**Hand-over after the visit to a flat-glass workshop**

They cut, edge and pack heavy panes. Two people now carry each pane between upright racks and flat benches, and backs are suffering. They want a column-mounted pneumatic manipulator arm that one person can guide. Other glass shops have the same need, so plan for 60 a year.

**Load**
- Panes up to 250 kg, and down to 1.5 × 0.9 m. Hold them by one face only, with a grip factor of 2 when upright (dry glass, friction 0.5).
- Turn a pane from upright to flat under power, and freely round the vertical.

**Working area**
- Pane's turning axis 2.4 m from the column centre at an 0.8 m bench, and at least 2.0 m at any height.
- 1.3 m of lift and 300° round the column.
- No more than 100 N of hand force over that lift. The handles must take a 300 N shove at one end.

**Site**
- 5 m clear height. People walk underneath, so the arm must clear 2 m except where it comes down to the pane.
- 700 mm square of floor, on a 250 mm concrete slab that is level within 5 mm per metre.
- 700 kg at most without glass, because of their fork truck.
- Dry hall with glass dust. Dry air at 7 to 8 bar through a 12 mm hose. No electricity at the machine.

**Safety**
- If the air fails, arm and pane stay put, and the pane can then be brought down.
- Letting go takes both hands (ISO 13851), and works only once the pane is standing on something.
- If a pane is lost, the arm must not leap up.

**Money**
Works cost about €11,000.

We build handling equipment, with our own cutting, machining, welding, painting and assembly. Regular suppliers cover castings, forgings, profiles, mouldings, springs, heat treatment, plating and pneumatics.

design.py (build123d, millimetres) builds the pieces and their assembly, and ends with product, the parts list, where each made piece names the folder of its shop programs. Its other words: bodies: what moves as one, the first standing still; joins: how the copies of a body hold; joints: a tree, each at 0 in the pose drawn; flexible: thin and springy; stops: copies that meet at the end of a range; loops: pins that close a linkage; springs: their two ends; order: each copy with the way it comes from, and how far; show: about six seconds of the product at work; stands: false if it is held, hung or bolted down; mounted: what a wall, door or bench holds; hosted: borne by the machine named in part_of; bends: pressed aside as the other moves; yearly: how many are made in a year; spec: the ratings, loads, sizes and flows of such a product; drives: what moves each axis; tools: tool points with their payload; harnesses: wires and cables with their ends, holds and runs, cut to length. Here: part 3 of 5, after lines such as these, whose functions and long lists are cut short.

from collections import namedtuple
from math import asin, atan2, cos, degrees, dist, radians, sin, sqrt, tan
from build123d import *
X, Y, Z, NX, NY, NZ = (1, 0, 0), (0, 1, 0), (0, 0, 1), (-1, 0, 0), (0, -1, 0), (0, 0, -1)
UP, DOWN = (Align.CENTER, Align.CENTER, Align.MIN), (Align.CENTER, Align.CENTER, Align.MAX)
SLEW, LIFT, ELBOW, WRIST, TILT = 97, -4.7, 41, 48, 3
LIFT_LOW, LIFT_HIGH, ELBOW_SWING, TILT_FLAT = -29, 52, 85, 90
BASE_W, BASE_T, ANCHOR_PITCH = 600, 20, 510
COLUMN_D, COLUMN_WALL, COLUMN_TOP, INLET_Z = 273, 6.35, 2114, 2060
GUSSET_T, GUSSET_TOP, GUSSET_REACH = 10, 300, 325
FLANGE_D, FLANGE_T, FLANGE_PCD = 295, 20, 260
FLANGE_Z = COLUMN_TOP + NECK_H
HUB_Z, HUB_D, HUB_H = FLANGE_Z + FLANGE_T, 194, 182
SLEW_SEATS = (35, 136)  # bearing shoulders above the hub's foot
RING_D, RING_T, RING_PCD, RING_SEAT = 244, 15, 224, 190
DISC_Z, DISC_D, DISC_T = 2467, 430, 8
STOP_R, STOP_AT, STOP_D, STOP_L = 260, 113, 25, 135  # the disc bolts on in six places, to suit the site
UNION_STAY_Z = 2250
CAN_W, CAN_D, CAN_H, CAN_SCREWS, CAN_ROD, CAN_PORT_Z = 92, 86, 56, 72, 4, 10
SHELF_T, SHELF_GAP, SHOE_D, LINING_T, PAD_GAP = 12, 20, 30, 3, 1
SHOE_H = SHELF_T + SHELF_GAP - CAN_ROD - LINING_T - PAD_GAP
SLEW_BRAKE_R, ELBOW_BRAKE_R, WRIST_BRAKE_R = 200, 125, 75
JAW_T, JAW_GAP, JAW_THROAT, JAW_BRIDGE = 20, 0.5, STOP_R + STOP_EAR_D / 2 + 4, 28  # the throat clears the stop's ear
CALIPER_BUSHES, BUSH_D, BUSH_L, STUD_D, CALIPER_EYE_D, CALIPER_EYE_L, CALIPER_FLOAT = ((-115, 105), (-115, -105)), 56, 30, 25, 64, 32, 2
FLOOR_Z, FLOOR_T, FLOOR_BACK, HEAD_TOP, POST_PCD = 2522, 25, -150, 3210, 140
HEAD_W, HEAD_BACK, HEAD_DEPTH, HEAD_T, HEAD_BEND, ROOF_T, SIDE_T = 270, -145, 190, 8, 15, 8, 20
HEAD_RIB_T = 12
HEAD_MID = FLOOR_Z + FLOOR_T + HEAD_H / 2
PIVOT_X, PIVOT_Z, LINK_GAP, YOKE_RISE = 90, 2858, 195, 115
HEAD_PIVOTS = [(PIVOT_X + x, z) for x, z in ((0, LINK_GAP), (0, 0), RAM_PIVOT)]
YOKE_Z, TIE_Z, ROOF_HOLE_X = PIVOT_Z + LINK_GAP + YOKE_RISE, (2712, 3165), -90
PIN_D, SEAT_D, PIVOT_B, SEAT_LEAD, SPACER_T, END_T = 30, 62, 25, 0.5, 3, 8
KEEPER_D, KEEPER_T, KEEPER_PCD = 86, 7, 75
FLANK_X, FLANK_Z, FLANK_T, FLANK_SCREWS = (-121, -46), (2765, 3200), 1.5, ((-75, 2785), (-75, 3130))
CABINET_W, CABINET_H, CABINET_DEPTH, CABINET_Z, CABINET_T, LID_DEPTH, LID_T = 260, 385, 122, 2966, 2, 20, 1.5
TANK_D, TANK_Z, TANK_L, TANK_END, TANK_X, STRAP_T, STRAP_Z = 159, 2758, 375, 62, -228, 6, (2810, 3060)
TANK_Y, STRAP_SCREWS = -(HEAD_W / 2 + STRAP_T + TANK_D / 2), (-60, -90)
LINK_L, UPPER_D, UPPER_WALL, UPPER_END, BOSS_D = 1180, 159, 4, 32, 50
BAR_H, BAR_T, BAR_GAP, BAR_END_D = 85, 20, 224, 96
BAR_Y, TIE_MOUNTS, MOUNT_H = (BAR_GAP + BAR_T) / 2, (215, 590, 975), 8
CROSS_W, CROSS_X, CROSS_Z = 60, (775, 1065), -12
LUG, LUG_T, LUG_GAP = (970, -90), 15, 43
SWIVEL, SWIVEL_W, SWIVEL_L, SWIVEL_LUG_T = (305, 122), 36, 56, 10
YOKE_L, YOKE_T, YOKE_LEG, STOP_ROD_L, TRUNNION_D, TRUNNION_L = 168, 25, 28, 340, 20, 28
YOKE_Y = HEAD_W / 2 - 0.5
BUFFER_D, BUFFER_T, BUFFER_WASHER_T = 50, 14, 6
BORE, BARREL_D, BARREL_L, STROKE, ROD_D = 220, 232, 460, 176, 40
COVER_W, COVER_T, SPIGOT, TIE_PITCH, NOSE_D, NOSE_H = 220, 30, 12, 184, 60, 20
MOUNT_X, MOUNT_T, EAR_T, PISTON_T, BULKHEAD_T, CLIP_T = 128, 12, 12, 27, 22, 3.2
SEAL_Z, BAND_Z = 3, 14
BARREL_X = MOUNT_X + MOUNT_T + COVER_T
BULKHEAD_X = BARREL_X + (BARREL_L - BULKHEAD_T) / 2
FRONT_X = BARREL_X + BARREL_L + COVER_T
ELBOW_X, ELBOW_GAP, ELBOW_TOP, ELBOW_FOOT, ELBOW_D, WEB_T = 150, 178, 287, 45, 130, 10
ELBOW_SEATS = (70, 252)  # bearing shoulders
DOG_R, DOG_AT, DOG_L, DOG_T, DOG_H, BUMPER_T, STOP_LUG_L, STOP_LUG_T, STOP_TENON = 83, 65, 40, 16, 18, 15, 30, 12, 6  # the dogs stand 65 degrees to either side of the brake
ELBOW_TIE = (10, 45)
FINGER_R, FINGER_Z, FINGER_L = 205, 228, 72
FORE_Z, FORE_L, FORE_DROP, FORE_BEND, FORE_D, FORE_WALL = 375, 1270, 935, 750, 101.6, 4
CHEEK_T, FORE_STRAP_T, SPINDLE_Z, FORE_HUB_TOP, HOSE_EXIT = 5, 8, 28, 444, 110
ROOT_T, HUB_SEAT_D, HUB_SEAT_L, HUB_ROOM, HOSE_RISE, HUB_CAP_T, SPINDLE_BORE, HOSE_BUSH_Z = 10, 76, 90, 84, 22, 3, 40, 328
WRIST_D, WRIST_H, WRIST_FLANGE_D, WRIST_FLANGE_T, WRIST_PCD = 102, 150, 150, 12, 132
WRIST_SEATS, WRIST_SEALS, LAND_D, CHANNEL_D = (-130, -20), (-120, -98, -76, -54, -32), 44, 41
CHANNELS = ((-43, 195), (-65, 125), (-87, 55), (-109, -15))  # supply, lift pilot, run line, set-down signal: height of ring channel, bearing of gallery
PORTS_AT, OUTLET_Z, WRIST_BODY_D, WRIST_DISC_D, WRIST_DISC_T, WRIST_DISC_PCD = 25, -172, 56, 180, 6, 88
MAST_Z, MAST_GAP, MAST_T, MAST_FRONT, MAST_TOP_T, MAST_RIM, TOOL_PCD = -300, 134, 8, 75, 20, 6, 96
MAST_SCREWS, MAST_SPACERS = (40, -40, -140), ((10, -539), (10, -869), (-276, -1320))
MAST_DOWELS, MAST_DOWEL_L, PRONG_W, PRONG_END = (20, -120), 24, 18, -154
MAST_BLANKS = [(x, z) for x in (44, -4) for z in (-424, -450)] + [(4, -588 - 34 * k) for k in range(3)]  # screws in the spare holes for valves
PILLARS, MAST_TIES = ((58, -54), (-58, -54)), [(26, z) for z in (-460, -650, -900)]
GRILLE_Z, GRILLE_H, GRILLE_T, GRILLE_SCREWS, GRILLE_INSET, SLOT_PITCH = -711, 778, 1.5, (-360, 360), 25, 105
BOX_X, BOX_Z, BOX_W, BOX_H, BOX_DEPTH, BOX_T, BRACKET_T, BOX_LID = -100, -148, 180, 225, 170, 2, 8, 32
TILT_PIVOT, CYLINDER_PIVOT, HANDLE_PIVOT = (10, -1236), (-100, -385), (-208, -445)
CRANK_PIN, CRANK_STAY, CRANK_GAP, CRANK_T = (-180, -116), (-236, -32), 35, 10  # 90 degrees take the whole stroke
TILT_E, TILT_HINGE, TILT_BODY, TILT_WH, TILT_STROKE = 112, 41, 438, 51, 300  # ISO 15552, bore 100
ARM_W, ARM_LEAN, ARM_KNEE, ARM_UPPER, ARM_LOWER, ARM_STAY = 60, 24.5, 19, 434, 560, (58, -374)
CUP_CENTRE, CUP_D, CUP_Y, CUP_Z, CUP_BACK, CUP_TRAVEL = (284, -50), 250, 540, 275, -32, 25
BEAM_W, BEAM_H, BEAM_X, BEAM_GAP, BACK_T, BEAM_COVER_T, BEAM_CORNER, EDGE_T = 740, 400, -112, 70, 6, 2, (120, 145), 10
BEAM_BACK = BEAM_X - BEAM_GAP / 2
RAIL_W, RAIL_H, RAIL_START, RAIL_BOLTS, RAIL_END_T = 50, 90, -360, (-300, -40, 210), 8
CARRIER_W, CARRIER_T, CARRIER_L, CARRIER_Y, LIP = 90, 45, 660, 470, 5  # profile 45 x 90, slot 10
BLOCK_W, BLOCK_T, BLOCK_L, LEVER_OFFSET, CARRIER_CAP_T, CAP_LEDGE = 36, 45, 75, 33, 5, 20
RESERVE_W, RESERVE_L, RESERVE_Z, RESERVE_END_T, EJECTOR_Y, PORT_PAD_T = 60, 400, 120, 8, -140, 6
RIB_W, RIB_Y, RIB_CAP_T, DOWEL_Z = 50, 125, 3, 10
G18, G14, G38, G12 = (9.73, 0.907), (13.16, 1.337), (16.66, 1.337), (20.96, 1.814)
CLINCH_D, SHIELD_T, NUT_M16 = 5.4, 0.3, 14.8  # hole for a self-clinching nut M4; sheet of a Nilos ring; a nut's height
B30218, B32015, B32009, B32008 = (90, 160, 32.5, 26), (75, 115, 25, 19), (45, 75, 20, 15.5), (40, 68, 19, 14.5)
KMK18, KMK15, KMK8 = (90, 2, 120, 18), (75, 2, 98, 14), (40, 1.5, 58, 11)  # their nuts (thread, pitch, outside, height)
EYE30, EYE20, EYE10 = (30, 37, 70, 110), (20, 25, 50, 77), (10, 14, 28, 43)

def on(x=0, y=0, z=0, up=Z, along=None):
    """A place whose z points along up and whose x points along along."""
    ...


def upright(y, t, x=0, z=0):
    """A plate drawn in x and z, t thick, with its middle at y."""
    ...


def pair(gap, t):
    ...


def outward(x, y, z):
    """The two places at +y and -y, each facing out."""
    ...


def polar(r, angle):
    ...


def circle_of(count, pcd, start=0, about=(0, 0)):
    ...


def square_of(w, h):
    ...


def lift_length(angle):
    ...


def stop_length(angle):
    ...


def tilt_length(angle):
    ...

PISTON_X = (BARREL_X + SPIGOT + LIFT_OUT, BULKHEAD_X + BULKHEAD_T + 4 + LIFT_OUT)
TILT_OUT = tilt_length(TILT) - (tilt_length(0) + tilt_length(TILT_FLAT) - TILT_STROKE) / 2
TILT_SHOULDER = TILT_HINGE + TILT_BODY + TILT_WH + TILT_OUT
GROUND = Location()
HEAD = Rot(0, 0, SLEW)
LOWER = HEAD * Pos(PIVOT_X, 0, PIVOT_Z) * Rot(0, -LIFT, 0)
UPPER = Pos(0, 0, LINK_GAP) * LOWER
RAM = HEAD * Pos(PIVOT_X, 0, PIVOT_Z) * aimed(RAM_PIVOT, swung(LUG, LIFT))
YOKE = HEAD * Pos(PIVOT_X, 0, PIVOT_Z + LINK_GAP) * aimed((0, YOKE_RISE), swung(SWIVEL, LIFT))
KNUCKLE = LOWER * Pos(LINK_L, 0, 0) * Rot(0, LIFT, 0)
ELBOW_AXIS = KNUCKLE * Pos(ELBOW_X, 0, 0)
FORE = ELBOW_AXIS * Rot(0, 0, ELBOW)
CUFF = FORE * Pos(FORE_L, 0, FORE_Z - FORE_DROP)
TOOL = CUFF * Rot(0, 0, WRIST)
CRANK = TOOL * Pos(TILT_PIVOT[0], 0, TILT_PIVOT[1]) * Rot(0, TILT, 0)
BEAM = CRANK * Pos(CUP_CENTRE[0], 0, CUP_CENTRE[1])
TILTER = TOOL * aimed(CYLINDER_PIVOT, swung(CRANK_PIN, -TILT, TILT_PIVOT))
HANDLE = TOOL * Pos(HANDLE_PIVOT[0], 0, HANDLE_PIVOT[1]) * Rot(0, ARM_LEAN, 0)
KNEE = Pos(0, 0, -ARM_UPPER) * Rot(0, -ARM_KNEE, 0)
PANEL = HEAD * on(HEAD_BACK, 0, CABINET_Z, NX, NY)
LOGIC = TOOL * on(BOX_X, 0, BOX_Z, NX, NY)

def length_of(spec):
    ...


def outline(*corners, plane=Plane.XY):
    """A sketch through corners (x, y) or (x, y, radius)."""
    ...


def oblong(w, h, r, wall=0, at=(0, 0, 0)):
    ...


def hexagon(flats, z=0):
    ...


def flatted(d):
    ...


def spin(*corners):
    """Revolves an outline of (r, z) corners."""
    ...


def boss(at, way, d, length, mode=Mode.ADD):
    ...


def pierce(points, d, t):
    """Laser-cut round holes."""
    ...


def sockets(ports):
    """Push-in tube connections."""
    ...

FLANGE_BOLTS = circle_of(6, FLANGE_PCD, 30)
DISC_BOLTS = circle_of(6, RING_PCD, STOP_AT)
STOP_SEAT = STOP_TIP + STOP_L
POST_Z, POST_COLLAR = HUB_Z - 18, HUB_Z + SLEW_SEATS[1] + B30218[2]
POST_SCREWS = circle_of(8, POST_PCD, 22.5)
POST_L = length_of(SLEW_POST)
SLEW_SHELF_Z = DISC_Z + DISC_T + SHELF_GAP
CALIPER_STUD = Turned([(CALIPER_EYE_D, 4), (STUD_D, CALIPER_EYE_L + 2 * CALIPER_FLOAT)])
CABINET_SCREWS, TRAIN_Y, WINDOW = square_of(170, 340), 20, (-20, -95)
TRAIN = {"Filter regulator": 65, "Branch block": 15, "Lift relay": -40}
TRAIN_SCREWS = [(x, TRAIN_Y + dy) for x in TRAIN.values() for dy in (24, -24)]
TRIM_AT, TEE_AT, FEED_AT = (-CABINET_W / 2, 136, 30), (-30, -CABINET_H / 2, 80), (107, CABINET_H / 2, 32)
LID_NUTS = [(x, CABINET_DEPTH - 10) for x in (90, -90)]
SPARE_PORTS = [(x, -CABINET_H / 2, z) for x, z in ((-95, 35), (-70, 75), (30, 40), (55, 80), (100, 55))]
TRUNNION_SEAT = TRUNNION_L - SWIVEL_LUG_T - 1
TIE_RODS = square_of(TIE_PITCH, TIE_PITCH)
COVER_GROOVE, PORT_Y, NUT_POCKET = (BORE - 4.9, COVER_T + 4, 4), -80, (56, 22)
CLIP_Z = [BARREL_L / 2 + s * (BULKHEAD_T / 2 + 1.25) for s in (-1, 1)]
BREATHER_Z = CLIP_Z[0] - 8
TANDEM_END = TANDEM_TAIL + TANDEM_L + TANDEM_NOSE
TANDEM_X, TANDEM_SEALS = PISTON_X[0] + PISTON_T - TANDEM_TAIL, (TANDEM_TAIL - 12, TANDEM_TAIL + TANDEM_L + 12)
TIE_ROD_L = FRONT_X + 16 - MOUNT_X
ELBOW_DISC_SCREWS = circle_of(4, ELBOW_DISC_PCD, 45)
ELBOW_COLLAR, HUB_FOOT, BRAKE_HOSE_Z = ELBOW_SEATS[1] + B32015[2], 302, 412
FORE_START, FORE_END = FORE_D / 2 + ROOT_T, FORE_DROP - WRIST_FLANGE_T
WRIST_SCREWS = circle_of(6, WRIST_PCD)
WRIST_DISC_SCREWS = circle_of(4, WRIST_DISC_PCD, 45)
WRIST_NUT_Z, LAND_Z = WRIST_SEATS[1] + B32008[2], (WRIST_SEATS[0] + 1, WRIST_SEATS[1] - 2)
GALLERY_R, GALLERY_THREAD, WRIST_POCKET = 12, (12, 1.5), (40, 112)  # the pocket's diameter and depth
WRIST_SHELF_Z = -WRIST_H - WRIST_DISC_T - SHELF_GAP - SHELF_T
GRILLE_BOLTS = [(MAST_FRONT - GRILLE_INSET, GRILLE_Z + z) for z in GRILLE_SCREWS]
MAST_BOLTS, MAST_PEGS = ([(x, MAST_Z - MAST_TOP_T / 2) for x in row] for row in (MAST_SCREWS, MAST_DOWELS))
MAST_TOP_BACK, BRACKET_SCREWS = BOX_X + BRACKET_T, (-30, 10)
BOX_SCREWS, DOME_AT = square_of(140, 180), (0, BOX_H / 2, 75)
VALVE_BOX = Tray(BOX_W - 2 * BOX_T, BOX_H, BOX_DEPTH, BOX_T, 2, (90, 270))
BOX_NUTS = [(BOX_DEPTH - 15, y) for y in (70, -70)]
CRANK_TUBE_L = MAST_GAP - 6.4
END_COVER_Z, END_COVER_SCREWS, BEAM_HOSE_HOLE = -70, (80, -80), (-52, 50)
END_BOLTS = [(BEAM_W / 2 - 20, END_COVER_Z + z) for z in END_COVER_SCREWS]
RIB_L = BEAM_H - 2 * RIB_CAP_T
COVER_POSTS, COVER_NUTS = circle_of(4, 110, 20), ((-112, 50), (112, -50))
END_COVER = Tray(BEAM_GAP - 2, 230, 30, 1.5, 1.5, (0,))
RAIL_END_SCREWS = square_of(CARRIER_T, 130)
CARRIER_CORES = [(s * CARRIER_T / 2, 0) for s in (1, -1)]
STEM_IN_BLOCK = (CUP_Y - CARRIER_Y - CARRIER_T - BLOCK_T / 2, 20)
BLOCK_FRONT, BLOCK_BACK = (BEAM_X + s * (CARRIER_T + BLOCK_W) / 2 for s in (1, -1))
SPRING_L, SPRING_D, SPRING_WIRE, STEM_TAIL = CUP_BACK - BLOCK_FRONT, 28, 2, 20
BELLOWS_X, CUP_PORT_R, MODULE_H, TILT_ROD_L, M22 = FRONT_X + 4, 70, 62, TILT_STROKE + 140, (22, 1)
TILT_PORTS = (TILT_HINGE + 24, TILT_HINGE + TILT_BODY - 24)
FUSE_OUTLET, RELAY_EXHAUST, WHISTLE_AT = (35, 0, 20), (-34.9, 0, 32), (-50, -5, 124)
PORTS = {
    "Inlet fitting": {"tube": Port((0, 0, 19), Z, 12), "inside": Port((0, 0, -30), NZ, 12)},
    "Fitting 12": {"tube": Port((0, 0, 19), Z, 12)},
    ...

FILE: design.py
def make_tilt_cylinder():
    """With its swivel flange; the hinge lies along x."""
    with BuildPart() as part:
        extrude(outline((-20, -20, 19), (20, -20, 19), (20, TILT_HINGE), (-20, TILT_HINGE), plane=Plane.YZ), 30, both=True)
        boss((-30, 0, 0), X, 20.05, 60, Mode.SUBTRACT)
        extrude(oblong(TILT_E - 2, TILT_E - 2, 11, at=(0, 0, TILT_HINGE)), -14)
        for z in (TILT_HINGE, TILT_HINGE + TILT_BODY - 48):
            extrude(oblong(TILT_E, TILT_E, 12, at=(0, 0, z)), 48)
        boss((0, 0, TILT_HINGE), Z, 108, TILT_BODY)
        for turn in (45, -45):
            extrude(Rot(0, 0, turn) * oblong(144, 24, 10, at=(0, 0, TILT_HINGE)), TILT_BODY)
        boss((0, 0, TILT_HINGE + TILT_BODY), Z, 55, 38)
        boss((0, 0, TILT_SHOULDER - TILT_OUT - TILT_ROD_L), Z, 25.1, TILT_ROD_L, Mode.SUBTRACT)
        for z in TILT_PORTS:
            boss((0, TILT_E / 2, z), NY, G12[0], 14, Mode.SUBTRACT)
    return part.part


def make_tilt_cylinder_rod():
    with BuildPart() as part:
        Cylinder(12.5, TILT_ROD_L, align=DOWN)
        Cylinder(10, 40, align=UP)
    return part.part


# ---------------------------------------------------------------- Bought valves and fittings


def screw_in(thread, flats, height):
    Cylinder(thread[0] / 2, thread_length(thread), align=DOWN)
    extrude(hexagon(flats), height)


def thread_length(thread):
    return round(0.55 * thread[0])


def spigot(thread):
    return male(thread, 0, -thread_length(thread))


def make_fitting(thread, ports):
    """A straight or elbow push-in fitting, screwed in down to z = 0."""
    port = ports["tube"]
    with BuildPart() as part:
        screw_in(thread, round(max(thread[0] + 3, port.tube + 8)), 6)
        if port.out != Z:
            Cylinder(port.tube / 2 + 3.5, port.at[2] + port.tube / 2 + 4, align=UP)
            boss((0, 0, port.at[2]), X, port.tube + 5, port.at[0])
            boss((0, 0, port.at[2]), X, 0.65 * port.tube, port.at[0], Mode.SUBTRACT)
        if "inside" in ports:
            Cylinder(8, -ports["inside"].at[2], align=DOWN)
        sockets(ports)
        boss((0, 0, port.at[2] + port.tube / 2), NZ, 0.65 * port.tube, 80, Mode.SUBTRACT)
        boss(port.at, -Vector(port.out), 0.65 * port.tube, 16, Mode.SUBTRACT)
    return part.part


def module(width):
    """A block of the air train, screwed to the wall at z = 0."""
    extrude(oblong(width - 0.2, 62, 3), MODULE_H)
    pierce([(0, 24), (0, -24)], 6.6, MODULE_H)


def panel_valve(d, depth):
    """A body behind the panel at z = 0, with an M22 neck through it."""
    Cylinder(d / 2, depth, align=DOWN)
    Cylinder(11, 12, align=UP)


def make_lever_valve(ports):
    with BuildPart() as part:
        panel_valve(30, 28)
        spin((0, 0), (3, 0), (3, 34), (7, 38), (7, 58, 4), (0, 58))
        sockets(ports)
    return part.part


def make_regulator(ports):
    with BuildPart() as part:
        panel_valve(44, 50)
        extrude(flatted(6), 24)
        sockets(ports)
    return part.part


def make_quick_exhaust():
    with BuildPart() as part:
        screw_in(G18, 14, 7)
        extrude(oblong(42, 16, 6, at=(13, 0, 7)), 14)
        sockets(PORTS["Quick exhaust"])
    return part.part


def make_silencer():
    with BuildPart() as part:
        screw_in(G14, 16, 5)
        Cone(7, 5, 16, align=UP)
    return part.part


def make_breather():
    with BuildPart() as part:
        screw_in(G18, 13, 5)
        Cone(5.5, 4, 3, align=UP)
    return part.part


def make_rotary_union():
    with BuildPart() as part:
        extrude(oblong(28, 28, 3, at=(0, 0, -12)), -50)
        boss((0, 0, 0), NZ, 16.1, 40, Mode.SUBTRACT)
        boss((0, 0, -18), NZ, 22.1, 12, Mode.SUBTRACT)
        sockets(PORTS["Rotary union"])
        Hole(4.5)
    return part.part


def make_rotary_union_rotor():
    with BuildPart() as part:
        screw_in(G38, 22, 10)
        Cylinder(8, 40, align=UP)
        boss((0, 0, 18), Z, 22, 12)
        Hole(4.5)
    return part.part


def make_tank_valve():
    with BuildPart() as part:
        screw_in(G12, 26, 12)
        Cylinder(10, 108, align=UP)
        extrude(hexagon(25, 32), 30)
        for port in PORTS["Tank valve"].values():
            boss(port.at, -Vector(port.out), 16, port.at[0])
        sockets(PORTS["Tank valve"])
    return part.part


def make_drain_cock():
    with BuildPart() as part:
        screw_in(G12, 24, 8)
        Cylinder(9, 28, align=UP)
        boss((-14, 0, 18), X, 13, 62)
    return part.part


def make_air_fuse():
    with BuildPart() as part:
        screw_in(G12, 30, 36)
        boss(FUSE_OUTLET, NX, 28, FUSE_OUTLET[0])
        boss(FUSE_OUTLET, NX, G12[0], 14, Mode.SUBTRACT)
        extrude(hexagon(10, 36), 6)  # bleed screw
    return part.part


def make_blocking_valve():
    with BuildPart() as part:
        screw_in(G12, 27, 45)
        sockets(PORTS["Blocking valve"])
    return part.part


def make_set_down_valve():
    with BuildPart() as part:
        screw_in(G18, 14, 8)
        extrude(oblong(44, 30, 3, at=(0, 0, 8)), 40)
        boss((-8, 0, 48), Z, 14, 16)  # setting screw
        sockets(PORTS["Set-down valve"])
    return part.part


def make_exhaust_throttle():
    with BuildPart() as part:
        screw_in(G12, 24, 8)
        Cylinder(10, 24, align=UP)
        Cylinder(3, 32, align=UP)
    return part.part


def make_whistle():
    with BuildPart() as part:
        screw_in(G18, 14, 6)
        Cylinder(7, 32, align=UP)
    return part.part


def make_flow_control():
    with BuildPart() as part:
        screw_in(G12, 24, 6)
        Cylinder(11, 41, align=UP)
        sockets(PORTS["Flow control"])
    return part.part


def make_filter_regulator():
    with BuildPart() as part:
        module(60)
        boss((0, -31, 32), NY, 48, 100)
        boss((0, 31, 32), Y, 38, 50)
        boss((0, 0, MODULE_H), Z, 36, 22)
        boss((0, 0, 32), X, 24, 54)
        boss((42, 0, 32), Y, 16, 20)
        sockets(PORTS["Filter regulator"])
    return part.part


def make_branch_block():
    with BuildPart() as part:
        module(40)
        sockets(PORTS["Branch block"])
    return part.part


def make_lift_relay():
    with BuildPart() as part:
        module(70)
        boss((0, 31, 32), Y, 58, 24)
        extrude(oblong(64, 30, 3, at=(0, 0, MODULE_H)), 26)
        boss(RELAY_EXHAUST, X, G12[0], 14, Mode.SUBTRACT)
        sockets(PORTS["Lift relay"])
    return part.part


def make_brake_tee():
    with BuildPart() as part:
        panel_valve(34, 10)
        sockets(PORTS["Brake tee"])
    return part.part


def make_release_button():
    with BuildPart() as part:
        panel_valve(30, 28)
        Cylinder(9, 22, align=UP)
        sockets(PORTS["Release button"])
    return part.part


def make_button_collar():
    with BuildPart() as part:
        spin((11, 0), (15, 0), (17, 24), (15, 24), (13, 6), (11, 6))
    return part.part

def make_vacuum_gauge():
    with BuildPart() as part:
        spin((0, -12), (11, -12), (11, 0), (25, 0), (25, 26, 2), (22, 26), (22, 23), (0, 23))
        boss((0, 0, 0), NZ, 9, 48)
        sockets(PORTS["Vacuum gauge"])
    return part.part


def make_grip_indicator():
    with BuildPart() as part:
        spin((0, -12), (11, -12), (11, 0), (52, 0), (52, 85, 48), (0, 85))
        boss((0, 0, -12), Z, G18[0], 8, Mode.SUBTRACT)
    return part.part


def make_valve_island():
    with BuildPart() as part:
        extrude(oblong(160, 200, 6), 3)
        pierce(BOX_SCREWS, 6.6, 3)
        extrude(oblong(144, 30, 2, at=(0, -5, 0)), 124)
        for k in range(-2, 3):
            extrude(oblong(22, 40, 2, at=(24 * k, 28, 12)), 100)
        boss(WHISTLE_AT, NZ, G18[0], 8, Mode.SUBTRACT)
        sockets(PORTS["Valve island"])
    return part.part


def make_desk_manifold():
    with BuildPart() as part:
        extrude(oblong(24, 30, 3, at=(0, 3, 0)), 3)
        extrude(oblong(90, 14, 3, at=(0, 21, 0)), 16)
        pierce([(0, 0)], 8.5, 3)
        sockets(PORTS["Desk manifold"])
    return part.part


def make_ejector():
    with BuildPart() as part:
        screw_in(G18, 14, 6)
        extrude(oblong(44, 24, 3, at=(0, 0, 6)), 30)
        boss((0, 0, 36), Z, 18, 14)
        sockets(PORTS["Ejector"])
    return part.part


# ---------------------------------------------------------------- Assembly: every copy's place, body, joins and turn in the order

# Screws and threaded rods are class 8.8 or better.
# Threads with no lock of their own go in with thread locker, pipe threads with sealant; neither is listed as a join
# Shaft seals and wrapped bushes are sold over size for their seats, and are drawn at the nominal size

PLACES, BODIES, JOINS, ORDER = {}, {"frame": []}, [], []


def point(frame, *xyz):
    return [round(v, 3) for v in (frame * Pos(*xyz)).position]


def heading(frame, way):
    return [round(v, 6) for v in (frame * Pos(*way)).position - frame.position]


def place_of(copy):
    name, _, number = copy.rpartition("-")
    return PLACES[name][int(number) - 1]


class Bench:
    """A stage of assembly: copies are placed in its frame, on its body, one after another."""

    def __init__(self, frame, body, steps=None):
        self.frame, self.body, self.steps = frame, body, [] if steps is None else steps

    def at(self, frame=None, body=None):
        return Bench(frame or self.frame, body or self.body, self.steps)

    def copy(self, name, place, body=None):
        PLACES.setdefault(name, []).append(self.frame * place)
        BODIES.setdefault(body or self.body, []).append(copy := f"{name}-{len(PLACES[name])}")
        return copy

    def put(self, name, places=GROUND, way=None, travel=40, in_place=None, path=None, **joins):
        """Copies come from way, or else down their own z, and are joined to the copies named."""
        copies = []
        for place in places if isinstance(places, list) else [places]:
            copies.append(copy := self.copy(name, place))
            how = {"from": heading(self.frame, way) if way else heading(self.frame * place, Z), "travel": travel}
            self.steps.append({"put": [copy], **({"in_place": in_place} if in_place else {"path": [heading(self.frame, move) for move in path]} if path else how)})
            JOINS.extend([copy, other, kind] for kind, others in joins.items() for other in ([others] if isinstance(others, str) else others))
        return copies

    def unit(self, parts, way, travel=40):
        """The parts (name, place, body) of a bought unit, which go in together."""
        copies = [self.copy(*part) for part in parts]
        self.steps.append({"put": copies, "from": heading(self.frame, way), "travel": travel})
        return copies

    def take(self, name, bench, way=Z, travel=40, path=None):
        """What was built aside on another bench goes in as one."""
        how = {"path": [heading(self.frame, move) for move in path]} if path else {"from": heading(self.frame, way), "travel": travel}
        self.steps += [{"group": name, "steps": bench.steps}, {"put": ["@" + name], **how}]


def fit_taper_bearing(bench, axis, place, housing, bodies):
    cup, _ = bench.unit([(f"{axis} bearing cup", place, bodies[0]), (f"{axis} bearing cone", place, bodies[1])], heading(place, Z), 60)
    JOINS.append([cup, housing, "press"])


def fit_lock_nut(bench, name, size, place):
    """The nut sets the bearings' preload, and its screw locks it on the thread."""
    bench.put(name, place)
    bench.put("Locking set screw", place * on(size[0] / 2 + 8, 0, size[3] / 2, X), travel=80)


def fit_brake(bench, place, body):
    """place: the face of the shelf on which the cylinder stands. Gives the place of its port, whose x points away from the shelf."""
    can = Bench(bench.frame * place, bench.body)
    can.unit([("Brake cylinder", GROUND, None), ("Brake cylinder rod", GROUND, body)], Z)
    shoe = can.at(body=body).put("Brake shoe", Pos(0, 0, -CAN_ROD - SHOE_H), NZ, 20)
    can.at(body=body).put("Brake lining", Pos(0, 0, -CAN_ROD - SHOE_H - LINING_T), NZ, 5, glue=shoe)
    bench.take(body, can, heading(place, Z), 40)
    bench.put("Cap screw M8x65", [place * Pos(*p, CAN_H) for p in square_of(CAN_SCREWS, CAN_SCREWS)], travel=66)
    return place * on(0, CAN_W / 2, CAN_PORT_Z, Y, Z)


def fit_pin(bench, name, x, z, span, small=False):
    """A pin along y, clamped from both ends."""
    bench.put(name, on(x, 0.2 - span / 2, z, Y), Y, span + 10)
    if small:
        bench.put("Pin washer", outward(x, span / 2, z), travel=5)
        bench.put("Button screw M8x16", outward(x, span / 2 + 3, z), travel=18)
    else:
        bench.put("Pin cap", outward(x, span / 2, z), travel=10)
        bench.put("Sunk screw M10x25", outward(x, span / 2 + END_T, z), travel=28)


def fit_tie_mounts(bench, places):
    mounts = bench.put("Tie mount", places, travel=12)
    bench.put("Button screw M4x8", [place * Pos(0, 0, 2) for place in places], travel=16)
    return mounts


def fit_pivot_bearings(bench, x, z, gap, plates, inner):
    # Each is sealed and greased for life. Its keeper ring presses it in until the ring lands on the plate; the two rings locate the pin both ways.
    for place, plate in zip(outward(x, gap / 2, z), plates):
        outer, _ = bench.unit([("Pivot bearing outer ring", place, None), ("Pivot bearing inner ring", place, inner)], heading(place, Z))
        JOINS.append([outer, plate, "press"])
        bench.put("Keeper ring", place * Pos(0, 0, SIDE_T))
        bench.put("Keeper screw", [place * Pos(*p, SIDE_T + KEEPER_T) for p in circle_of(4, KEEPER_PCD, 45)])


site = Bench(GROUND, "frame", ORDER)

# Column: MAG fillet welds, as on all the weldments
site.put("Base plate")
site.put("Column tube", Pos(0, 0, BASE_T), weld="Base plate-1")
for turn in (45, 135, 225, 315):
    site.put("Gusset", Rot(0, 0, turn) * upright(0, GUSSET_T), (*polar(1, turn), 0), 320, weld=["Base plate-1", "Column tube-1"])
site.put("Column reducer", Pos(0, 0, COLUMN_TOP), weld="Column tube-1")
site.put("Union stay", Pos(0, 0, UNION_STAY_Z), travel=60, weld="Column reducer-1")
site.put("Column flange", Pos(0, 0, FLANGE_Z), weld="Column reducer-1")
for corner in square_of(ANCHOR_PITCH, ANCHOR_PITCH):
    site.put("Anchor", Pos(*corner, 80))  # a resin anchor that goes on 160 mm into the concrete
    site.put("Large washer", Pos(*corner, BASE_T), travel=70)
    site.put("Nut M16", Pos(*corner, BASE_T + 6), travel=70)

# Slew hub
hub = Bench(GROUND, "frame")
hub.put("Slew hub", Pos(0, 0, HUB_Z))
hub.put("Hub flange", Pos(0, 0, HUB_Z), NZ, weld="Slew hub-1")
hub.put("Disc ring", Pos(0, 0, DISC_Z - RING_T), travel=60, weld="Slew hub-1")
hub.put("Slew disc", Pos(0, 0, DISC_Z))
hub.put("Bolt M8x35", [Pos(*p, DISC_Z + DISC_T) for p in DISC_BOLTS], travel=60)
hub.put("Nut M8", [on(*p, DISC_Z - RING_T, NZ) for p in DISC_BOLTS])
fit_taper_bearing(hub, "Slew", on(z=HUB_Z + SLEW_SEATS[1]), "Slew hub-1", ("frame", "head"))
hub.put("Slew seal", Pos(0, 0, HUB_Z + HUB_H - 12), press="Slew hub-1")
post = hub.at(HEAD, "head")
post.put("Slew post", Pos(0, 0, POST_Z), travel=220)
fit_taper_bearing(hub, "Slew", on(z=HUB_Z + SLEW_SEATS[0], up=NZ), "Slew hub-1", ("frame", "head"))
fit_lock_nut(post, "Slew nut", KMK18, on(z=HUB_Z + SLEW_SEATS[0] - B30218[2], up=NZ))
hub.unit([("Rotary union", on(z=POST_Z), "frame"), ("Rotary union rotor", on(z=POST_Z, up=NZ), "head")], NZ)
post.put("Fitting 12", Pos(0, 0, POST_Z + POST_L))
site.put("Inlet fitting", on(COLUMN_D / 2, 0, INLET_Z, X))
site.take("slew hub", hub, Z, 120)
site.put("Bolt M16x60", [Pos(*p, HUB_Z + FLANGE_T) for p in FLANGE_BOLTS], travel=65)
site.put("Nut M16", [Rot(0, 0, 30 + 60 * k) * on(FLANGE_PCD / 2, 0, FLANGE_Z, NZ, Y) for k in range(6)], travel=25)
site.put("Stop post", Pos(*polar(STOP_R, STOP_AT), DISC_Z - STOP_SEAT), NZ)
site.put("Nut M16", Pos(*polar(STOP_R, STOP_AT), DISC_Z + DISC_T))  # tightened to 170 N m, with thread locker
site.put("Stop sleeve", Pos(*polar(STOP_R, STOP_AT), DISC_Z - STOP_L), NZ, 160, press="Stop post-1")

# Head
shell = Bench(HEAD, "head")
shell.put("Head floor", Pos(0, 0, FLOOR_Z))
shell.put("Head channel", on(HEAD_BACK, 0, HEAD_MID, X), weld="Head floor-1")
shell.put("Head rib", [on(HEAD_BACK + HEAD_DEPTH - HEAD_RIB_T, 0, FLOOR_Z + FLOOR_T, X), on(HEAD_BACK + HEAD_DEPTH, 0, FLOOR_Z + FLOOR_T, NX, NY)], X, weld=["Head floor-1", "Head channel-1"])
shell.put("Head roof", Pos(0, 0, HEAD_TOP - ROOF_T), weld="Head channel-1")
for place, way in zip(pair(HEAD_W, SIDE_T), (Y, NY)):
    shell.put("Head side", Pos(0, 0, PIVOT_Z) * place, way, weld="Head channel-1")
shell.put("Roof grommet", Pos(ROOF_HOLE_X, 0, HEAD_TOP - ROOF_T))
head = site.at(HEAD, "head")
head.take("head", shell, Z, 60)
head.put("Cap screw M16x45", [Pos(*p, FLOOR_Z + FLOOR_T) for p in POST_SCREWS], path=[(0, 0, 70), (260, 0, 0)])
for z in TIE_Z:
    head.put("Head tie", on(0, HEAD_T - HEAD_W / 2, z, Y), X, 180)
    head.put("Large washer", outward(0, HEAD_W / 2 + SIDE_T, z))
    head.put("Bolt M16x55", outward(0, HEAD_W / 2 + SIDE_T + 6, z), travel=60)

head.put("Flank cover", upright((HEAD_W + FLANK_T) / 2, FLANK_T, z=FLANK_Z[0]), Y)
head.put("Button screw M6x8", [on(x, HEAD_W / 2 + FLANK_T, z, Y) for x, z in FLANK_SCREWS])

caliper = Bench(HEAD, "head")
caliper.put("Caliper shelf", Pos(0, 0, SLEW_SHELF_Z))
caliper.put("Caliper jaw", upright(0, JAW_T, z=SLEW_SHELF_Z), NZ, weld="Caliper shelf-1")
eyes = caliper.put("Caliper eye", [Pos(*p, FLOOR_Z - CALIPER_FLOAT - CALIPER_EYE_L) for p in CALIPER_BUSHES], weld="Caliper shelf-1")
for p, eye in zip(CALIPER_BUSHES, eyes):
    bush = caliper.put("Caliper bush", Pos(*p, FLOOR_Z - CALIPER_FLOAT - (CALIPER_EYE_L + BUSH_L) / 2), press=eye)
    caliper.put("Caliper stud", Pos(*p, FLOOR_Z - length_of(CALIPER_STUD)), NZ, press=bush)
caliper.put("Brake lining", Pos(-SLEW_BRAKE_R, 0, DISC_Z - LINING_T - JAW_GAP), path=[(0, 0, 5), (120, 0, 0)], glue="Caliper jaw-1")
SLEW_BRAKE_PORT, = caliper.put("Quick exhaust", fit_brake(caliper, on(-SLEW_BRAKE_R, 0, SLEW_SHELF_Z + SHELF_T), "slew pad"))
head.take("slew caliper", caliper, NX, 150)
for x, y in CALIPER_BUSHES:
    head.put("Cap screw M16x45", Pos(x, y, FLOOR_Z + FLOOR_T), path=[(0, 0, 70), (0, -y / 2, 0), (300, 0, 0)])

# Cabinet and tank
panel = site.at(PANEL, "head")
tray = Bench(PANEL, "head")
tray.put("Cabinet")
tray.put("Clinch nut", [on(x, s * (CABINET_H / 2 - CABINET_T), z, (0, -s, 0)) for s in (1, -1) for x, z in LID_NUTS], travel=5, press="Cabinet-1")
panel.take("cabinet", tray, Z, 40)
panel.put("Cabinet grommet", on(*FEED_AT, Y) * Pos(0, 0, -CABINET_T))
panel.put("Button screw M6x10", [Pos(*p, CABINET_T) for p in CABINET_SCREWS])
for name, x in TRAIN.items():
    panel.put(name, Pos(x, TRAIN_Y, CABINET_T), travel=130)
panel.put("Cap screw M6x70", [Pos(*p, CABINET_T + MODULE_H) for p in TRAIN_SCREWS], travel=80)
panel.put("Exhaust throttle", Pos(TRAIN["Lift relay"], TRAIN_Y, CABINET_T) * on(*RELAY_EXHAUST, NX), path=[(-14, 0, 0), (0, 0, CABINET_DEPTH)])
panel.put("Port plug", [on(*at, NY) for at in SPARE_PORTS], snap="Cabinet-1")
trim, tee = on(*TRIM_AT, NX), on(*TEE_AT, NY)
panel.put("Empty regulator", trim * Pos(0, 0, -CABINET_T), path=[(28, 0, 0), (0, 0, CABINET_DEPTH)])
panel.put("Brake tee", tee * Pos(0, 0, -CABINET_T), path=[(0, 28, 0), (0, 0, CABINET_DEPTH)])
panel.put("Panel nut", [trim, tee])
panel.put("Star knob", trim * Pos(0, 0, 12), press="Empty regulator-1")

tank = Bench(HEAD * Pos(TANK_X, TANK_Y, TANK_Z), "head")
tank.put("Air tank")
tank.put("Tank valve", Pos(0, 0, TANK_L + TANK_END) * Rot(0, 0, 64))
tank.put("Drain cock", on(z=-TANK_END, up=NZ, along=(0.6, 0.8, 0)))
head.take("tank", tank, NY, 40)
head.put("Bolt M8x16", [on(x, -HEAD_W / 2 - STRAP_T, z, NY) for x in STRAP_SCREWS for z in STRAP_Z])

# Lift cylinder
ram = Bench(RAM, "barrel")
ram.put("Cylinder mount", on(MOUNT_X, up=X))
ears = ram.put("Cylinder ear", pair(130, EAR_T), NX, weld="Cylinder mount-1")
ram.put("Cylinder boss", on(0, SPACER_T - HEAD_W / 2, 0, Y), travel=HEAD_W, weld=ears)
ram.put("Rear cover", on(MOUNT_X + MOUNT_T, up=X))
ram.put("Barrel O-ring", on(BARREL_X + 6, up=X), in_place="opened")
tube = Bench(RAM, "barrel")
tube.put("Lift barrel", on(BARREL_X, up=X))
tube.put("Bulkhead circlip", on(BARREL_X + CLIP_Z[0], up=X), travel=BARREL_L)
wall = Bench(RAM, "barrel")
wall.put("Bulkhead", on(BULKHEAD_X, up=X))
wall.put("Barrel O-ring", on(BULKHEAD_X + BULKHEAD_T / 2, up=X), in_place="opened")
wall.put("Rod seal", on(BULKHEAD_X + 7.5, up=X), in_place="opened")
tube.take("bulkhead", wall, X, BARREL_L)
tube.put("Bulkhead circlip", on(BARREL_X + CLIP_Z[1], up=X), travel=BARREL_L)
stages = [Bench(RAM, "rod"), Bench(RAM, "rod")]
for stage, x in zip(stages, PISTON_X):
    stage.put("Piston", on(x, up=X))
    stage.put("Piston seal", on(x + SEAL_Z + 0.5, up=X), in_place="opened")
    stage.put("Guide band", on(x + BAND_Z + 0.15, up=X), in_place="opened")
tandem = Bench(RAM * on(TANDEM_X, up=X), "rod")
tandem.put("Tandem rod")
tandem.put("Rod plug", Pos(0, 0, TANDEM_END))
tandem.put("Piston O-ring", [Pos(0, 0, z) for z in TANDEM_SEALS], in_place="opened")
stages[0].take("tandem rod", tandem, X, 60)
stages[0].put("Piston nut", on(PISTON_X[0], up=NX))
tube.take("first stage", stages[0], NX, BARREL_L)
tube.take("second stage", stages[1], X, BARREL_L / 2)
tube.at(body="rod").put("Piston rod", on(PISTON_X[1] + PISTON_T, up=X), travel=BARREL_L / 2)
tube.put("Breather", Pos(BARREL_X + BREATHER_Z, 0, BARREL_D / 2))
ram.take("barrel", tube, X, 40)
nose = Bench(RAM, "barrel")
nose.put("Front cover", on(FRONT_X, up=NX, along=NY))
nose.put("Rod bush", on(FRONT_X + NOSE_H - 40, up=X), travel=50, press="Front cover-1")
nose.put("Silencer", on(FRONT_X, 0, PORT_Y, X))
ram.take("front cover", nose, X, 300)
ram.put("Tie rod", [on(MOUNT_X, *p, X) for p in TIE_RODS], travel=TIE_ROD_L)
ram.put("Nut M12", [on(FRONT_X, *p, X) for p in TIE_RODS])
eye = on(lift_length(LIFT), up=NY)
ram.unit([("Lift rod end", eye, "rod"), ("Lift rod end ball", eye, "lower link")], X, 50)
ram.at(body="rod").put("Bellows", on(BELLOWS_X, up=X), in_place="opened")
fuse = on(BARREL_X - COVER_T / 2, 0, -BARREL_D / 2, NZ, NX)
ram.put("Air fuse", fuse)
ram.put("Blocking valve", fuse * on(*FUSE_OUTLET, X, NZ))
ram.put("Set-down valve", on(MOUNT_X + MOUNT_T, up=NX, along=Z), path=[(-20, 0, 0), (0, 0, 150)])
head.take("lift cylinder", ram, X, 150)

# Links
lower = Bench(LOWER, "lower link")
bars = lower.put("Lower bar", pair(BAR_GAP, BAR_T)[0])
ties = lower.put("Link spreader", on(0, BAR_GAP / 2, 0, NY), weld=bars)
ties += lower.put("Cross tube", [on(x, BAR_GAP / 2, CROSS_Z, NY) for x in CROSS_X], weld=bars)
bars += lower.put("Lower bar", pair(BAR_GAP, BAR_T)[1], weld=ties)
lower.put("Rod lug", pair(LUG_GAP, LUG_T), NZ, 80, weld=ties[1:])
ARM_MOUNTS = fit_tie_mounts(lower, [Pos(x, BAR_Y, BAR_H / 2) for x in TIE_MOUNTS])
head.take("lower link", lower, path=[(250, 0, 20)])

upper = Bench(UPPER, "upper link")
upper.put("Upper tube")
upper.put("Head boss", on(0, SPACER_T - HEAD_W / 2, 0, Y), travel=HEAD_W, weld="Upper tube-1")
upper.put("Elbow boss", on(LINK_L, SPACER_T - ELBOW_GAP / 2, 0, Y), travel=HEAD_W, weld="Upper tube-1")
upper.put("Tube cap", [on(-UPPER_END, up=NX), on(LINK_L + UPPER_END, up=X)], weld="Upper tube-1")
upper.put("Swivel lug", pair(SWIVEL_L + 2, SWIVEL_LUG_T), Z, weld="Upper tube-1")
upper.put("Rubbing strip", Rot(-145, 0, 0) * on(870, 0, UPPER_D / 2 + 6, X), NZ, weld="Upper tube-1")
head.take("upper link", upper, X, 150)
for (x, z), body in zip(HEAD_PIVOTS, ("upper link", "lower link", "barrel")):
    head.at(body=body).put("Bearing spacer", outward(x, HEAD_W / 2 - SPACER_T, PIVOT_Z + z), X, 80)
    fit_pivot_bearings(head, x, PIVOT_Z + z, HEAD_W, ("Head side-1", "Head side-2"), body)
    fit_pin(head.at(body=body), "Head pin", x, PIVOT_Z + z, HEAD_W + 2 * PIVOT_B)
site.at(LOWER, "lower link").put("Bearing spacer", outward(LUG[0], EYE30[1] / 2, LUG[1]), NZ, 80)
fit_pin(site.at(LOWER, "lower link"), "Lug pin", *LUG, LUG_GAP + 2 * LUG_T)

# Travel stop
stop = Bench(YOKE, "stop yoke")
LOW_STOP = stop_length(LIFT_LOW) + SWIVEL_W / 2
stop.put("Stop yoke", Pos(0, 0, -YOKE_T / 2))
stop.put("Stop rod", on(YOKE_L - 24 + STOP_ROD_L, up=X))
stop.put("Nut M16", on(YOKE_L, up=X), travel=STOP_ROD_L)
stop.put("Buffer washer", on(YOKE_L + NUT_M16, up=X), travel=STOP_ROD_L)
HIGH_BUFFER, = stop.put("Lift buffer", on(YOKE_L + NUT_M16 + BUFFER_WASHER_T, up=X), travel=STOP_ROD_L, press="Stop rod-1")
stop.at(body="swivel").put("Swivel block", on(stop_length(LIFT), SWIVEL_L / 2, 0, NY), X, STOP_ROD_L)
LOW_BUFFER, = stop.put("Lift buffer", on(LOW_STOP, up=X), travel=120, press="Stop rod-1")
stop.put("Buffer washer", on(LOW_STOP + BUFFER_T, up=X), travel=120)
stop.put("Nut M16", on(LOW_STOP + BUFFER_T + BUFFER_WASHER_T, up=X), travel=120)
stop.put("Thin nut M16", on(LOW_STOP + BUFFER_T + BUFFER_WASHER_T + NUT_M16, up=X), travel=120)
head.take("travel stop", stop, Z, 100)
yoke = site.at(YOKE, "stop yoke")
legs = outward(0, YOKE_Y - YOKE_LEG, 0)
yoke.put("Yoke pin", [leg * Pos(0, 0, 0.4) for leg in legs], travel=55)
yoke.put("Pin washer", [leg * on(up=NZ) for leg in legs], travel=5)
yoke.put("Button screw M8x16", [leg * on(z=-3, up=NZ) for leg in legs], travel=18)
yoke.at(body="swivel").put("Trunnion", outward(stop_length(LIFT), SWIVEL_L / 2 - TRUNNION_SEAT, 0), press="Swivel block-1")

# Elbow
knuckle = Bench(KNUCKLE, "elbow")
barrel = knuckle.at(ELBOW_AXIS)
barrel.put("Elbow housing", Pos(0, 0, ELBOW_FOOT))
webs = barrel.put("Elbow rib", Pos(0, 0, ELBOW_FOOT + 10), NZ, 80, weld="Elbow housing-1")
webs += barrel.put("Elbow web", Pos(0, 0, ELBOW_TOP - WEB_T), weld="Elbow housing-1")  # welded from below, so that the disc lies flat
plates = knuckle.put("Elbow plate", pair(ELBOW_GAP, SIDE_T)[0], Y, weld=webs)
webs += knuckle.put("Elbow spreader", on(0, ELBOW_GAP / 2, 0, NY), weld=plates)
plates += knuckle.put("Elbow plate", pair(ELBOW_GAP, SIDE_T)[1], NY, weld=webs)
ARM_MOUNTS += fit_tie_mounts(knuckle, [on(ELBOW_TIE[0], ELBOW_GAP / 2, ELBOW_TIE[1], NY, (0.96, 0, -0.28))])
finger = Bench(ELBOW_AXIS * Pos(0, 0, FINGER_Z), "elbow")
finger.put("Finger arm")
finger.put("Thin nut M10", on(ELBOW_D / 2, up=X), NX)
finger.put("Centre finger", Pos(FINGER_R, 0, 18), press="Finger arm-1")
barrel.take("finger", finger, X, 30)
fit_taper_bearing(barrel, "Elbow", on(z=ELBOW_SEATS[1]), "Elbow housing-1", ("elbow", "forearm"))
barrel.put("Elbow seal", Pos(0, 0, ELBOW_TOP - 9), press="Elbow housing-1")
disc = Bench(ELBOW_AXIS, "elbow")
disc.put("Elbow disc", Pos(0, 0, ELBOW_TOP))
disc.put("Stop pin", Pos(DOG_R, 0, ELBOW_TOP + DISC_T - STOP_TENON), weld="Elbow disc-1")
disc.put("Elbow bumper", Pos(0, 0, ELBOW_TOP + DISC_T), press="Stop pin-1")
barrel.take("elbow disc", disc, Z, 40)
barrel.put("Sunk screw M8x16", [Pos(*p, ELBOW_TOP + DISC_T) for p in ELBOW_DISC_SCREWS])
elbow = site.at(KNUCKLE, "elbow")
elbow.take("elbow", knuckle, X, 150)
elbow.put("Bearing spacer", outward(0, ELBOW_GAP / 2 + SIDE_T, 0), NZ, 80)
elbow.at(body="upper link").put("Bearing spacer", outward(0, ELBOW_GAP / 2 - SPACER_T, LINK_GAP), NX, 80)
fit_pivot_bearings(elbow, 0, LINK_GAP, ELBOW_GAP, plates, "upper link")
fit_pin(elbow.at(body="upper link"), "Upper elbow pin", 0, LINK_GAP, ELBOW_GAP + 2 * PIVOT_B)
fit_pivot_bearings(site.at(LOWER, "lower link"), LINK_L, 0, BAR_GAP, bars, "elbow")
fit_pin(elbow, "Lower elbow pin", 0, 0, BAR_GAP + 2 * PIVOT_B)

# Forearm
ELBOW_SHELF_Z = ELBOW_TOP + DISC_T + SHELF_GAP
fore = Bench(FORE, "forearm")
root = fore.put("Forearm tube", Pos(0, 0, FORE_Z))
root += fore.put("Root plate", on(FORE_START, 0, FORE_Z, NX, Z), weld=root)
for place, way in zip(pair(FORE_D, CHEEK_T), (Y, NY)):
    root += fore.put("Forearm cheek", Pos(0, 0, FORE_Z) * place, way, weld=root[:2])
root += fore.put("Forearm hub", Pos(0, 0, ELBOW_COLLAR), NX, 60, weld=root[2:])
fore.put("Forearm strap", [on(z=FORE_Z + FORE_D / 2), on(z=FORE_Z - FORE_D / 2, up=NZ)], X, weld=root[2:])
fore.put("Elbow shelf", Pos(0, 0, ELBOW_SHELF_Z), NX, weld="Forearm hub-1")
fore.put("Stop dog", [Rot(0, 0, s * DOG_AT) * Pos(-DOG_R, 0, ELBOW_SHELF_Z - DOG_H) for s in (-1, 1)], NZ, weld="Elbow shelf-1")
fore.at(CUFF).put("Forearm flange", way=NZ, weld="Forearm tube-1")
fore.put("Elbow spindle", Pos(0, 0, SPINDLE_Z), travel=FORE_HUB_TOP, press="Forearm hub-1")
fore.put("Hose bush", Pos(0, 0, HOSE_BUSH_Z), travel=130, press="Elbow spindle-1")
ELBOW_BRAKE_PORT, = fore.put("Elbow 6", fit_brake(fore, on(-ELBOW_BRAKE_R, 0, ELBOW_SHELF_Z + SHELF_T), "elbow pad"))
spindle = site.at(FORE, "forearm")
spindle.take("forearm", fore, Z, 300)
fit_taper_bearing(spindle, "Elbow", on(z=ELBOW_SEATS[0], up=NZ), "Elbow housing-1", ("elbow", "forearm"))
spindle.put("Grease shield", on(z=ELBOW_SEATS[0] - B32015[2], up=NZ))
fit_lock_nut(spindle, "Elbow nut", KMK15, on(z=ELBOW_SEATS[0] - B32015[2] - SHIELD_T, up=NZ))

# Wrist
wrist = Bench(TOOL, "mast")
cuff = wrist.at(CUFF, "forearm")
wrist.put("Wrist spindle", Pos(0, 0, MAST_Z))
wrist.put("Gallery plug", [on(*polar(GALLERY_R, bearing), MAST_Z + WRIST_POCKET[1], NZ) for _, bearing in CHANNELS], travel=130)
housing = Bench(CUFF, "forearm")
housing.put("Wrist housing", Pos(0, 0, -WRIST_H))
housing.put("Wrist O-ring", [Pos(0, 0, z) for z in WRIST_SEALS], in_place="opened")
fit_taper_bearing(housing, "Wrist", on(z=WRIST_SEATS[0], up=NZ), "Wrist housing-1", ("forearm", "mast"))
housing.put("Wrist disc", on(z=-WRIST_H, up=NZ))
housing.put("Sunk screw M6x16", [on(*p, -WRIST_H - WRIST_DISC_T, NZ) for p in WRIST_DISC_SCREWS])
wrist.take("wrist housing", housing, Z, 190)
fit_taper_bearing(cuff, "Upper wrist", on(z=WRIST_SEATS[1]), "Wrist housing-1", ("forearm", "mast"))
fit_lock_nut(wrist, "Wrist nut", KMK8, Pos(0, 0, WRIST_NUT_Z))
WRIST_IN, WRIST_OUT = [], []
for (z, bearing), name, leaving in zip(CHANNELS, ("Elbow 8", "Elbow 6", "Elbow 6", "Elbow 4"), ((0, -0.28, -0.96), NZ, (0, 0.6, -0.8), (0, 0.6, -0.8))):
    WRIST_IN += cuff.put(name, Rot(0, 0, PORTS_AT) * on(WRIST_D / 2, 0, z, X, (0, 0.8, 0.6)))
    WRIST_OUT += wrist.put(name, Rot(0, 0, bearing) * on(WRIST_BODY_D / 2, 0, OUTLET_Z, X, leaving))
site.take("wrist", wrist, NZ, 40)
site.at(CUFF, "forearm").put("Cap screw M8x25", [Pos(*p, WRIST_FLANGE_T) for p in WRIST_SCREWS])

# Mast
tool, top = site.at(TOOL, "mast"), Bench(TOOL, "mast")
top.put("Mast top", Pos(0, 0, MAST_Z - MAST_TOP_T))
for x, z in MAST_PEGS:
    top.put("Mast dowel", outward(x, MAST_GAP / 2 + MAST_T - MAST_DOWEL_L, z), press="Mast top-1")
tool.take("mast top", top, NZ)
tool.put("Bolt M10x35", [Pos(*p, MAST_Z + 15) for p in circle_of(6, TOOL_PCD, 30)])
shelf = Bench(TOOL, "mast")
shelf.put("Wrist shelf", Pos(0, 0, WRIST_SHELF_Z))
WRIST_BRAKE_PORT, = shelf.put("Elbow 6", fit_brake(shelf, on(0, -WRIST_BRAKE_R, WRIST_SHELF_Z, NZ, NY), "wrist pad"))
shelf.put("Brake pillar", [Pos(*p, MAST_Z) for p in PILLARS], NZ)
shelf.put("Bolt M8x20", [Pos(*p, WRIST_SHELF_Z + SHELF_T) for p in PILLARS])
tool.take("wrist brake", shelf, NY, 80)
tool.put("Cap screw M8x35", [on(*p, MAST_Z - MAST_TOP_T, NZ) for p in PILLARS])
mast = Bench(TOOL, "mast")
mast.put("Mast plate", pair(MAST_GAP, MAST_T)[1])
MAST_MOUNTS = fit_tie_mounts(mast, [on(x, -MAST_GAP / 2, z, Y, NZ) for x, z in MAST_TIES])
tool.take("mast plate", mast, NY)
tool.put("Mast spacer", [on(x, -MAST_GAP / 2, z, Y) for x, z in MAST_SPACERS])
tool.put("Mast plate", pair(MAST_GAP, MAST_T)[0], Y)
for name, points in (("Button screw M10x25", MAST_BOLTS), ("Button screw M8x20", MAST_SPACERS)):
    for x, z in points:
        tool.put(name, outward(x, MAST_GAP / 2 + MAST_T, z))
tool.put("Button screw M4x6", [on(x, MAST_GAP / 2 + MAST_T, z, Y) for x, z in MAST_BLANKS])
tool.put("Mast grille", on(MAST_FRONT, 0, GRILLE_Z, NX, NY), X, 50)
for x, z in GRILLE_BOLTS:
    tool.put("Button screw M8x20", outward(x, MAST_GAP / 2 + MAST_T, z))
    tool.put("Nut M8", [on(x, s * (MAST_GAP / 2 - GRILLE_T), z, (0, -s, 0)) for s in (1, -1)], travel=15)

logic = site.at(LOGIC, "mast")
logic.put("Box bracket", Pos(0, 0, -BRACKET_T))
logic.put("Button screw M8x20", [Pos(-y, MAST_Z - MAST_TOP_T / 2 - BOX_Z, 0) for y in BRACKET_SCREWS])
case = Bench(LOGIC, "mast")
case.put("Valve box")

for s in (1, -1):
    flank = on(s * VALVE_BOX.width / 2, up=(s, 0, 0), along=Z)
    sheet = case.put("Box side", flank, weld="Valve box-1")
    case.put("Clinch nut", [flank * on(*p, up=NZ) for p in BOX_NUTS], travel=5, press=sheet)
logic.take("valve box", case, Z, 40)
logic.put("Valve island", Pos(0, 0, BOX_T), travel=BOX_DEPTH)
logic.put("Button screw M6x12", [Pos(*p, BOX_T + 3) for p in BOX_SCREWS])
logic.put("Whistle", Pos(0, 0, BOX_T) * Pos(*WHISTLE_AT), travel=60)
logic.put("Grip indicator", on(*DOME_AT, Y))
logic.put("Panel nut", on(*DOME_AT, NY) * Pos(0, 0, BOX_T), travel=14)
INDICATOR_PORT, = logic.put("Long elbow", on(*DOME_AT, NY, Z) * Pos(0, 0, 12), travel=8)

# Cup beam
FACING = on(BEAM_BACK, up=X)
HALVES = (GROUND, Rot(180, 0, 0))
beam = Bench(BEAM, "beam")
crank = beam.at(CRANK)
beam.put("Beam plate", FACING * Pos(0, 0, -BACK_T))
cheeks = crank.put("Crank plate", pair(CRANK_GAP, CRANK_T), NX, weld="Beam plate-1")
crank.put("Crank tube", on(0, -CRANK_TUBE_L / 2, 0, Y), travel=CRANK_TUBE_L, weld=cheeks)
beam.put("Beam hub", FACING, weld="Beam plate-1")
beam.put("Cover post", [FACING * Pos(*p) for p in COVER_POSTS], weld="Beam plate-1")
for half in HALVES:
    side = beam.at(BEAM * half)
    vessel = Bench(BEAM * half, "beam")
    reserve = vessel.put("Vacuum reserve", on(BEAM_BACK + RESERVE_W / 2, -RESERVE_L / 2, RESERVE_Z, Y), weld="Beam plate-1")
    vessel.put("Reserve end", outward(BEAM_BACK + RESERVE_W / 2, RESERVE_L / 2, RESERVE_Z), weld=reserve)
    vessel.put("Port pad", [on(BEAM_BACK + RESERVE_W / 2, s * EJECTOR_Y, RESERVE_Z - RESERVE_W / 2, NZ) for s in (1, -1)], weld=reserve)
    side.take(reserve[0].lower(), vessel, X, 80)
    side.put("Beam edge", on(BEAM_X, -BEAM_W / 2, (BEAM_H - EDGE_T) / 2, Y), X, 80, weld="Beam plate-1")
    back = side.at(side.frame * Pos(BEAM_BACK - BACK_T - RIB_W / 2, RIB_Y, 0))
    rib = back.put("Beam rib", Pos(0, 0, -RIB_L / 2), NX, weld="Beam plate-1")
    back.put("Rib cap", [on(z=RIB_L / 2), on(z=-RIB_L / 2, up=NZ)], weld=rib)
for place in outward(0, CRANK_TUBE_L / 2 - 27, 0):
    crank.put("Tilt bush", place, press="Crank tube-1")
eye = on(tilt_length(TILT), up=NY)
beam.at(TILTER).unit([("Tilt rod end", eye, "tilt rod"), ("Tilt rod end ball", eye, "beam")], NX, 100)
crank.put("Eye collar", outward(CRANK_PIN[0], EYE20[1] / 2, CRANK_PIN[1]), NZ, 80)
fit_pin(crank, "Rod end pin", *CRANK_PIN, CRANK_GAP + 2 * CRANK_T, small=True)
beam.put("Beam grommet", FACING * Pos(*BEAM_HOSE_HOLE, -BACK_T))
CUPS, SENSING = [], []
for half in HALVES:
    side = beam.at(BEAM * half)
    side.put("Fitting 8", outward(BEAM_BACK + RESERVE_W / 2, RESERVE_L / 2 + RESERVE_END_T, RESERVE_Z))
    side.put("Ejector", on(BEAM_BACK + RESERVE_W / 2, EJECTOR_Y, RESERVE_Z - RESERVE_W / 2 - PORT_PAD_T, NZ, Y), travel=10)
    SENSING += side.put("Elbow 4", on(BEAM_BACK + RESERVE_W / 2, -EJECTOR_Y, RESERVE_Z - RESERVE_W / 2 - PORT_PAD_T, NZ, NY), travel=10)
    side.put("End cover", on(BEAM_BACK + END_COVER.width / 2, BEAM_W / 2 - 2, END_COVER_Z, NY, NX), X, 80)
    side.put("Button screw M6x8", [on(BEAM_BACK + END_COVER.t, *p, X) for p in END_BOLTS])
    rail = Bench(BEAM * half * Pos(BEAM_X, 0, (BEAM_H + RAIL_H) / 2), "beam")
    tube = rail.put("Cup rail", on(y=RAIL_START, up=Y))
    rail.put("Rail end", on(y=CARRIER_Y - RAIL_END_T, up=Y), weld=tube)
    rail.put("Rail sleeve", [Pos(0, y, -RAIL_H / 2) for y in RAIL_BOLTS], travel=RAIL_H, weld=tube)
    rail.put("Rail plug", on(y=RAIL_START, up=NY), press=tube)
    side.take(tube[0].lower(), rail, Z, 40)
    side.put("Bolt M10x100", [Pos(BEAM_X, y, BEAM_H / 2 + RAIL_H) for y in RAIL_BOLTS], travel=110)
    carrier = Bench(BEAM * half, "beam")
    profile = carrier.put("Cup carrier", Pos(BEAM_X, CARRIER_Y + CARRIER_T / 2, -CARRIER_L / 2))
    carrier.at(rail.frame).put("Slot nut", [on(x, CARRIER_Y + LIP, z, NY) for x, z in sorted(RAIL_END_SCREWS)], Z, 180)
    side.take(profile[0].lower(), carrier, Y, 40)
    side.at(rail.frame).put("Cap screw M8x20", [on(x, CARRIER_Y - RAIL_END_T, z, NY) for x, z in RAIL_END_SCREWS])
    for s in (1, -1):
        way, blocks = (0, 0, s), []
        for x in (BEAM_X + CARRIER_T / 2, BEAM_X - CARRIER_T / 2):
            clamp = on(x, CARRIER_Y + CARRIER_T, s * (CUP_Z + LEVER_OFFSET), Y)
            side.put("Slot nut", clamp * Pos(0, 0, -LIP), way)
            block = Bench(side.frame * on(x, CARRIER_Y + CARRIER_T + BLOCK_T / 2, s * (CUP_Z - STEM_IN_BLOCK[1]), way, (s, 0, 0)), "beam")
            blocks += block.put("Stem block")
            block.put("Guide dowel", on(0, 10 - BLOCK_T / 2, DOWEL_Z, NY), press=blocks[-1])
            side.take(blocks[-1].lower(), block, Y, 40)
            side.put("Clamping lever", clamp * Pos(0, 0, BLOCK_T) * Rot(0, 0, -90 * s), travel=60)
        end = on(BEAM_X, CARRIER_Y + CARRIER_T / 2, s * CARRIER_L / 2, way, (s, 0, 0))
        side.put("Carrier cap", end)
        side.put("Button screw M12x25", [end * Pos(*p, CARRIER_CAP_T) for p in CARRIER_CORES])
        face = BEAM * half * on(0, CUP_Y, s * CUP_Z, X, (0, 0, -s))
        cup = Bench(face, f"cup {len(CUPS) + 1}")
        cup.unit([("Cup plate", GROUND, None), ("Cup lip", GROUND, None)], Z)
        stem, = cup.put("Cup stem", Pos(0, 0, BLOCK_BACK - STEM_TAIL), NZ)
        port, = cup.put("Cup elbow", on(CUP_PORT_R, 0, CUP_BACK, NZ))
        spring, = cup.put("Stem spring", Pos(0, 0, BLOCK_FRONT), NZ, 150)
        side.take(cup.body, cup, X, 130)
        washer, = side.at(face, cup.body).put("Washer M12", on(z=BLOCK_BACK, up=NZ))
        side.at(face, cup.body).put("Nyloc nut M12", on(z=BLOCK_BACK - 2.5, up=NZ))
        CUPS.append({"body": cup.body, "face": face, "stem": stem, "port": port, "spring": spring, "washer": washer, "blocks": blocks})
tool.take("cup beam", beam, X, 360)
fit_pin(tool, "Tilt pin", *TILT_PIVOT, MAST_GAP + 2 * MAST_T)

# Tilt cylinder
tilter = Bench(TILTER, "tilt barrel")
tilter.unit([("Tilt cylinder", on(up=X), None), ("Tilt cylinder rod", on(TILT_SHOULDER, up=X), "tilt rod")], X)
tilter.put("Flow control", [on(x, 0, TILT_E / 2, along=NX) for x in TILT_PORTS])
tilter.at(body="tilt rod").put("Rod extension", on(TILT_SHOULDER, up=X), travel=50)
site.at(TILTER).take("tilt cylinder", tilter, path=[(-30, 0, 0), (0, 0, -300)])  # its rod is turned into the rod end
tool.put("Hinge sleeve", outward(CYLINDER_PIVOT[0], 30.2, CYLINDER_PIVOT[1]), NX, 160)
fit_pin(tool, "Mast pin", *CYLINDER_PIVOT, MAST_GAP + 2 * MAST_T, small=True)

# Handle arm, desk and stay
arm = Bench(HANDLE, "handle")
arm.put("Upper handle arm")
arm.put("Lower handle arm", KNEE, NZ, weld="Upper handle arm-1")
bosses = arm.put("Handle boss", outward(0, ARM_W / 2, 0), weld="Upper handle arm-1")
arm.put("Stay lug", Pos(0, 0, ARM_STAY[1]) * pair(CRANK_GAP, CRANK_T)[0], X, weld="Upper handle arm-1")
for place, seat in zip(outward(0, ARM_W / 2, 0), bosses):
    arm.put("Handle bush", place, press=seat)
arm.put("Arm plug", KNEE * on(z=-ARM_LOWER, up=NZ), press="Lower handle arm-1")
tool.take("handle arm", arm, NX, 120)
fit_pin(tool, "Mast pin", *HANDLE_PIVOT, MAST_GAP + 2 * MAST_T, small=True)
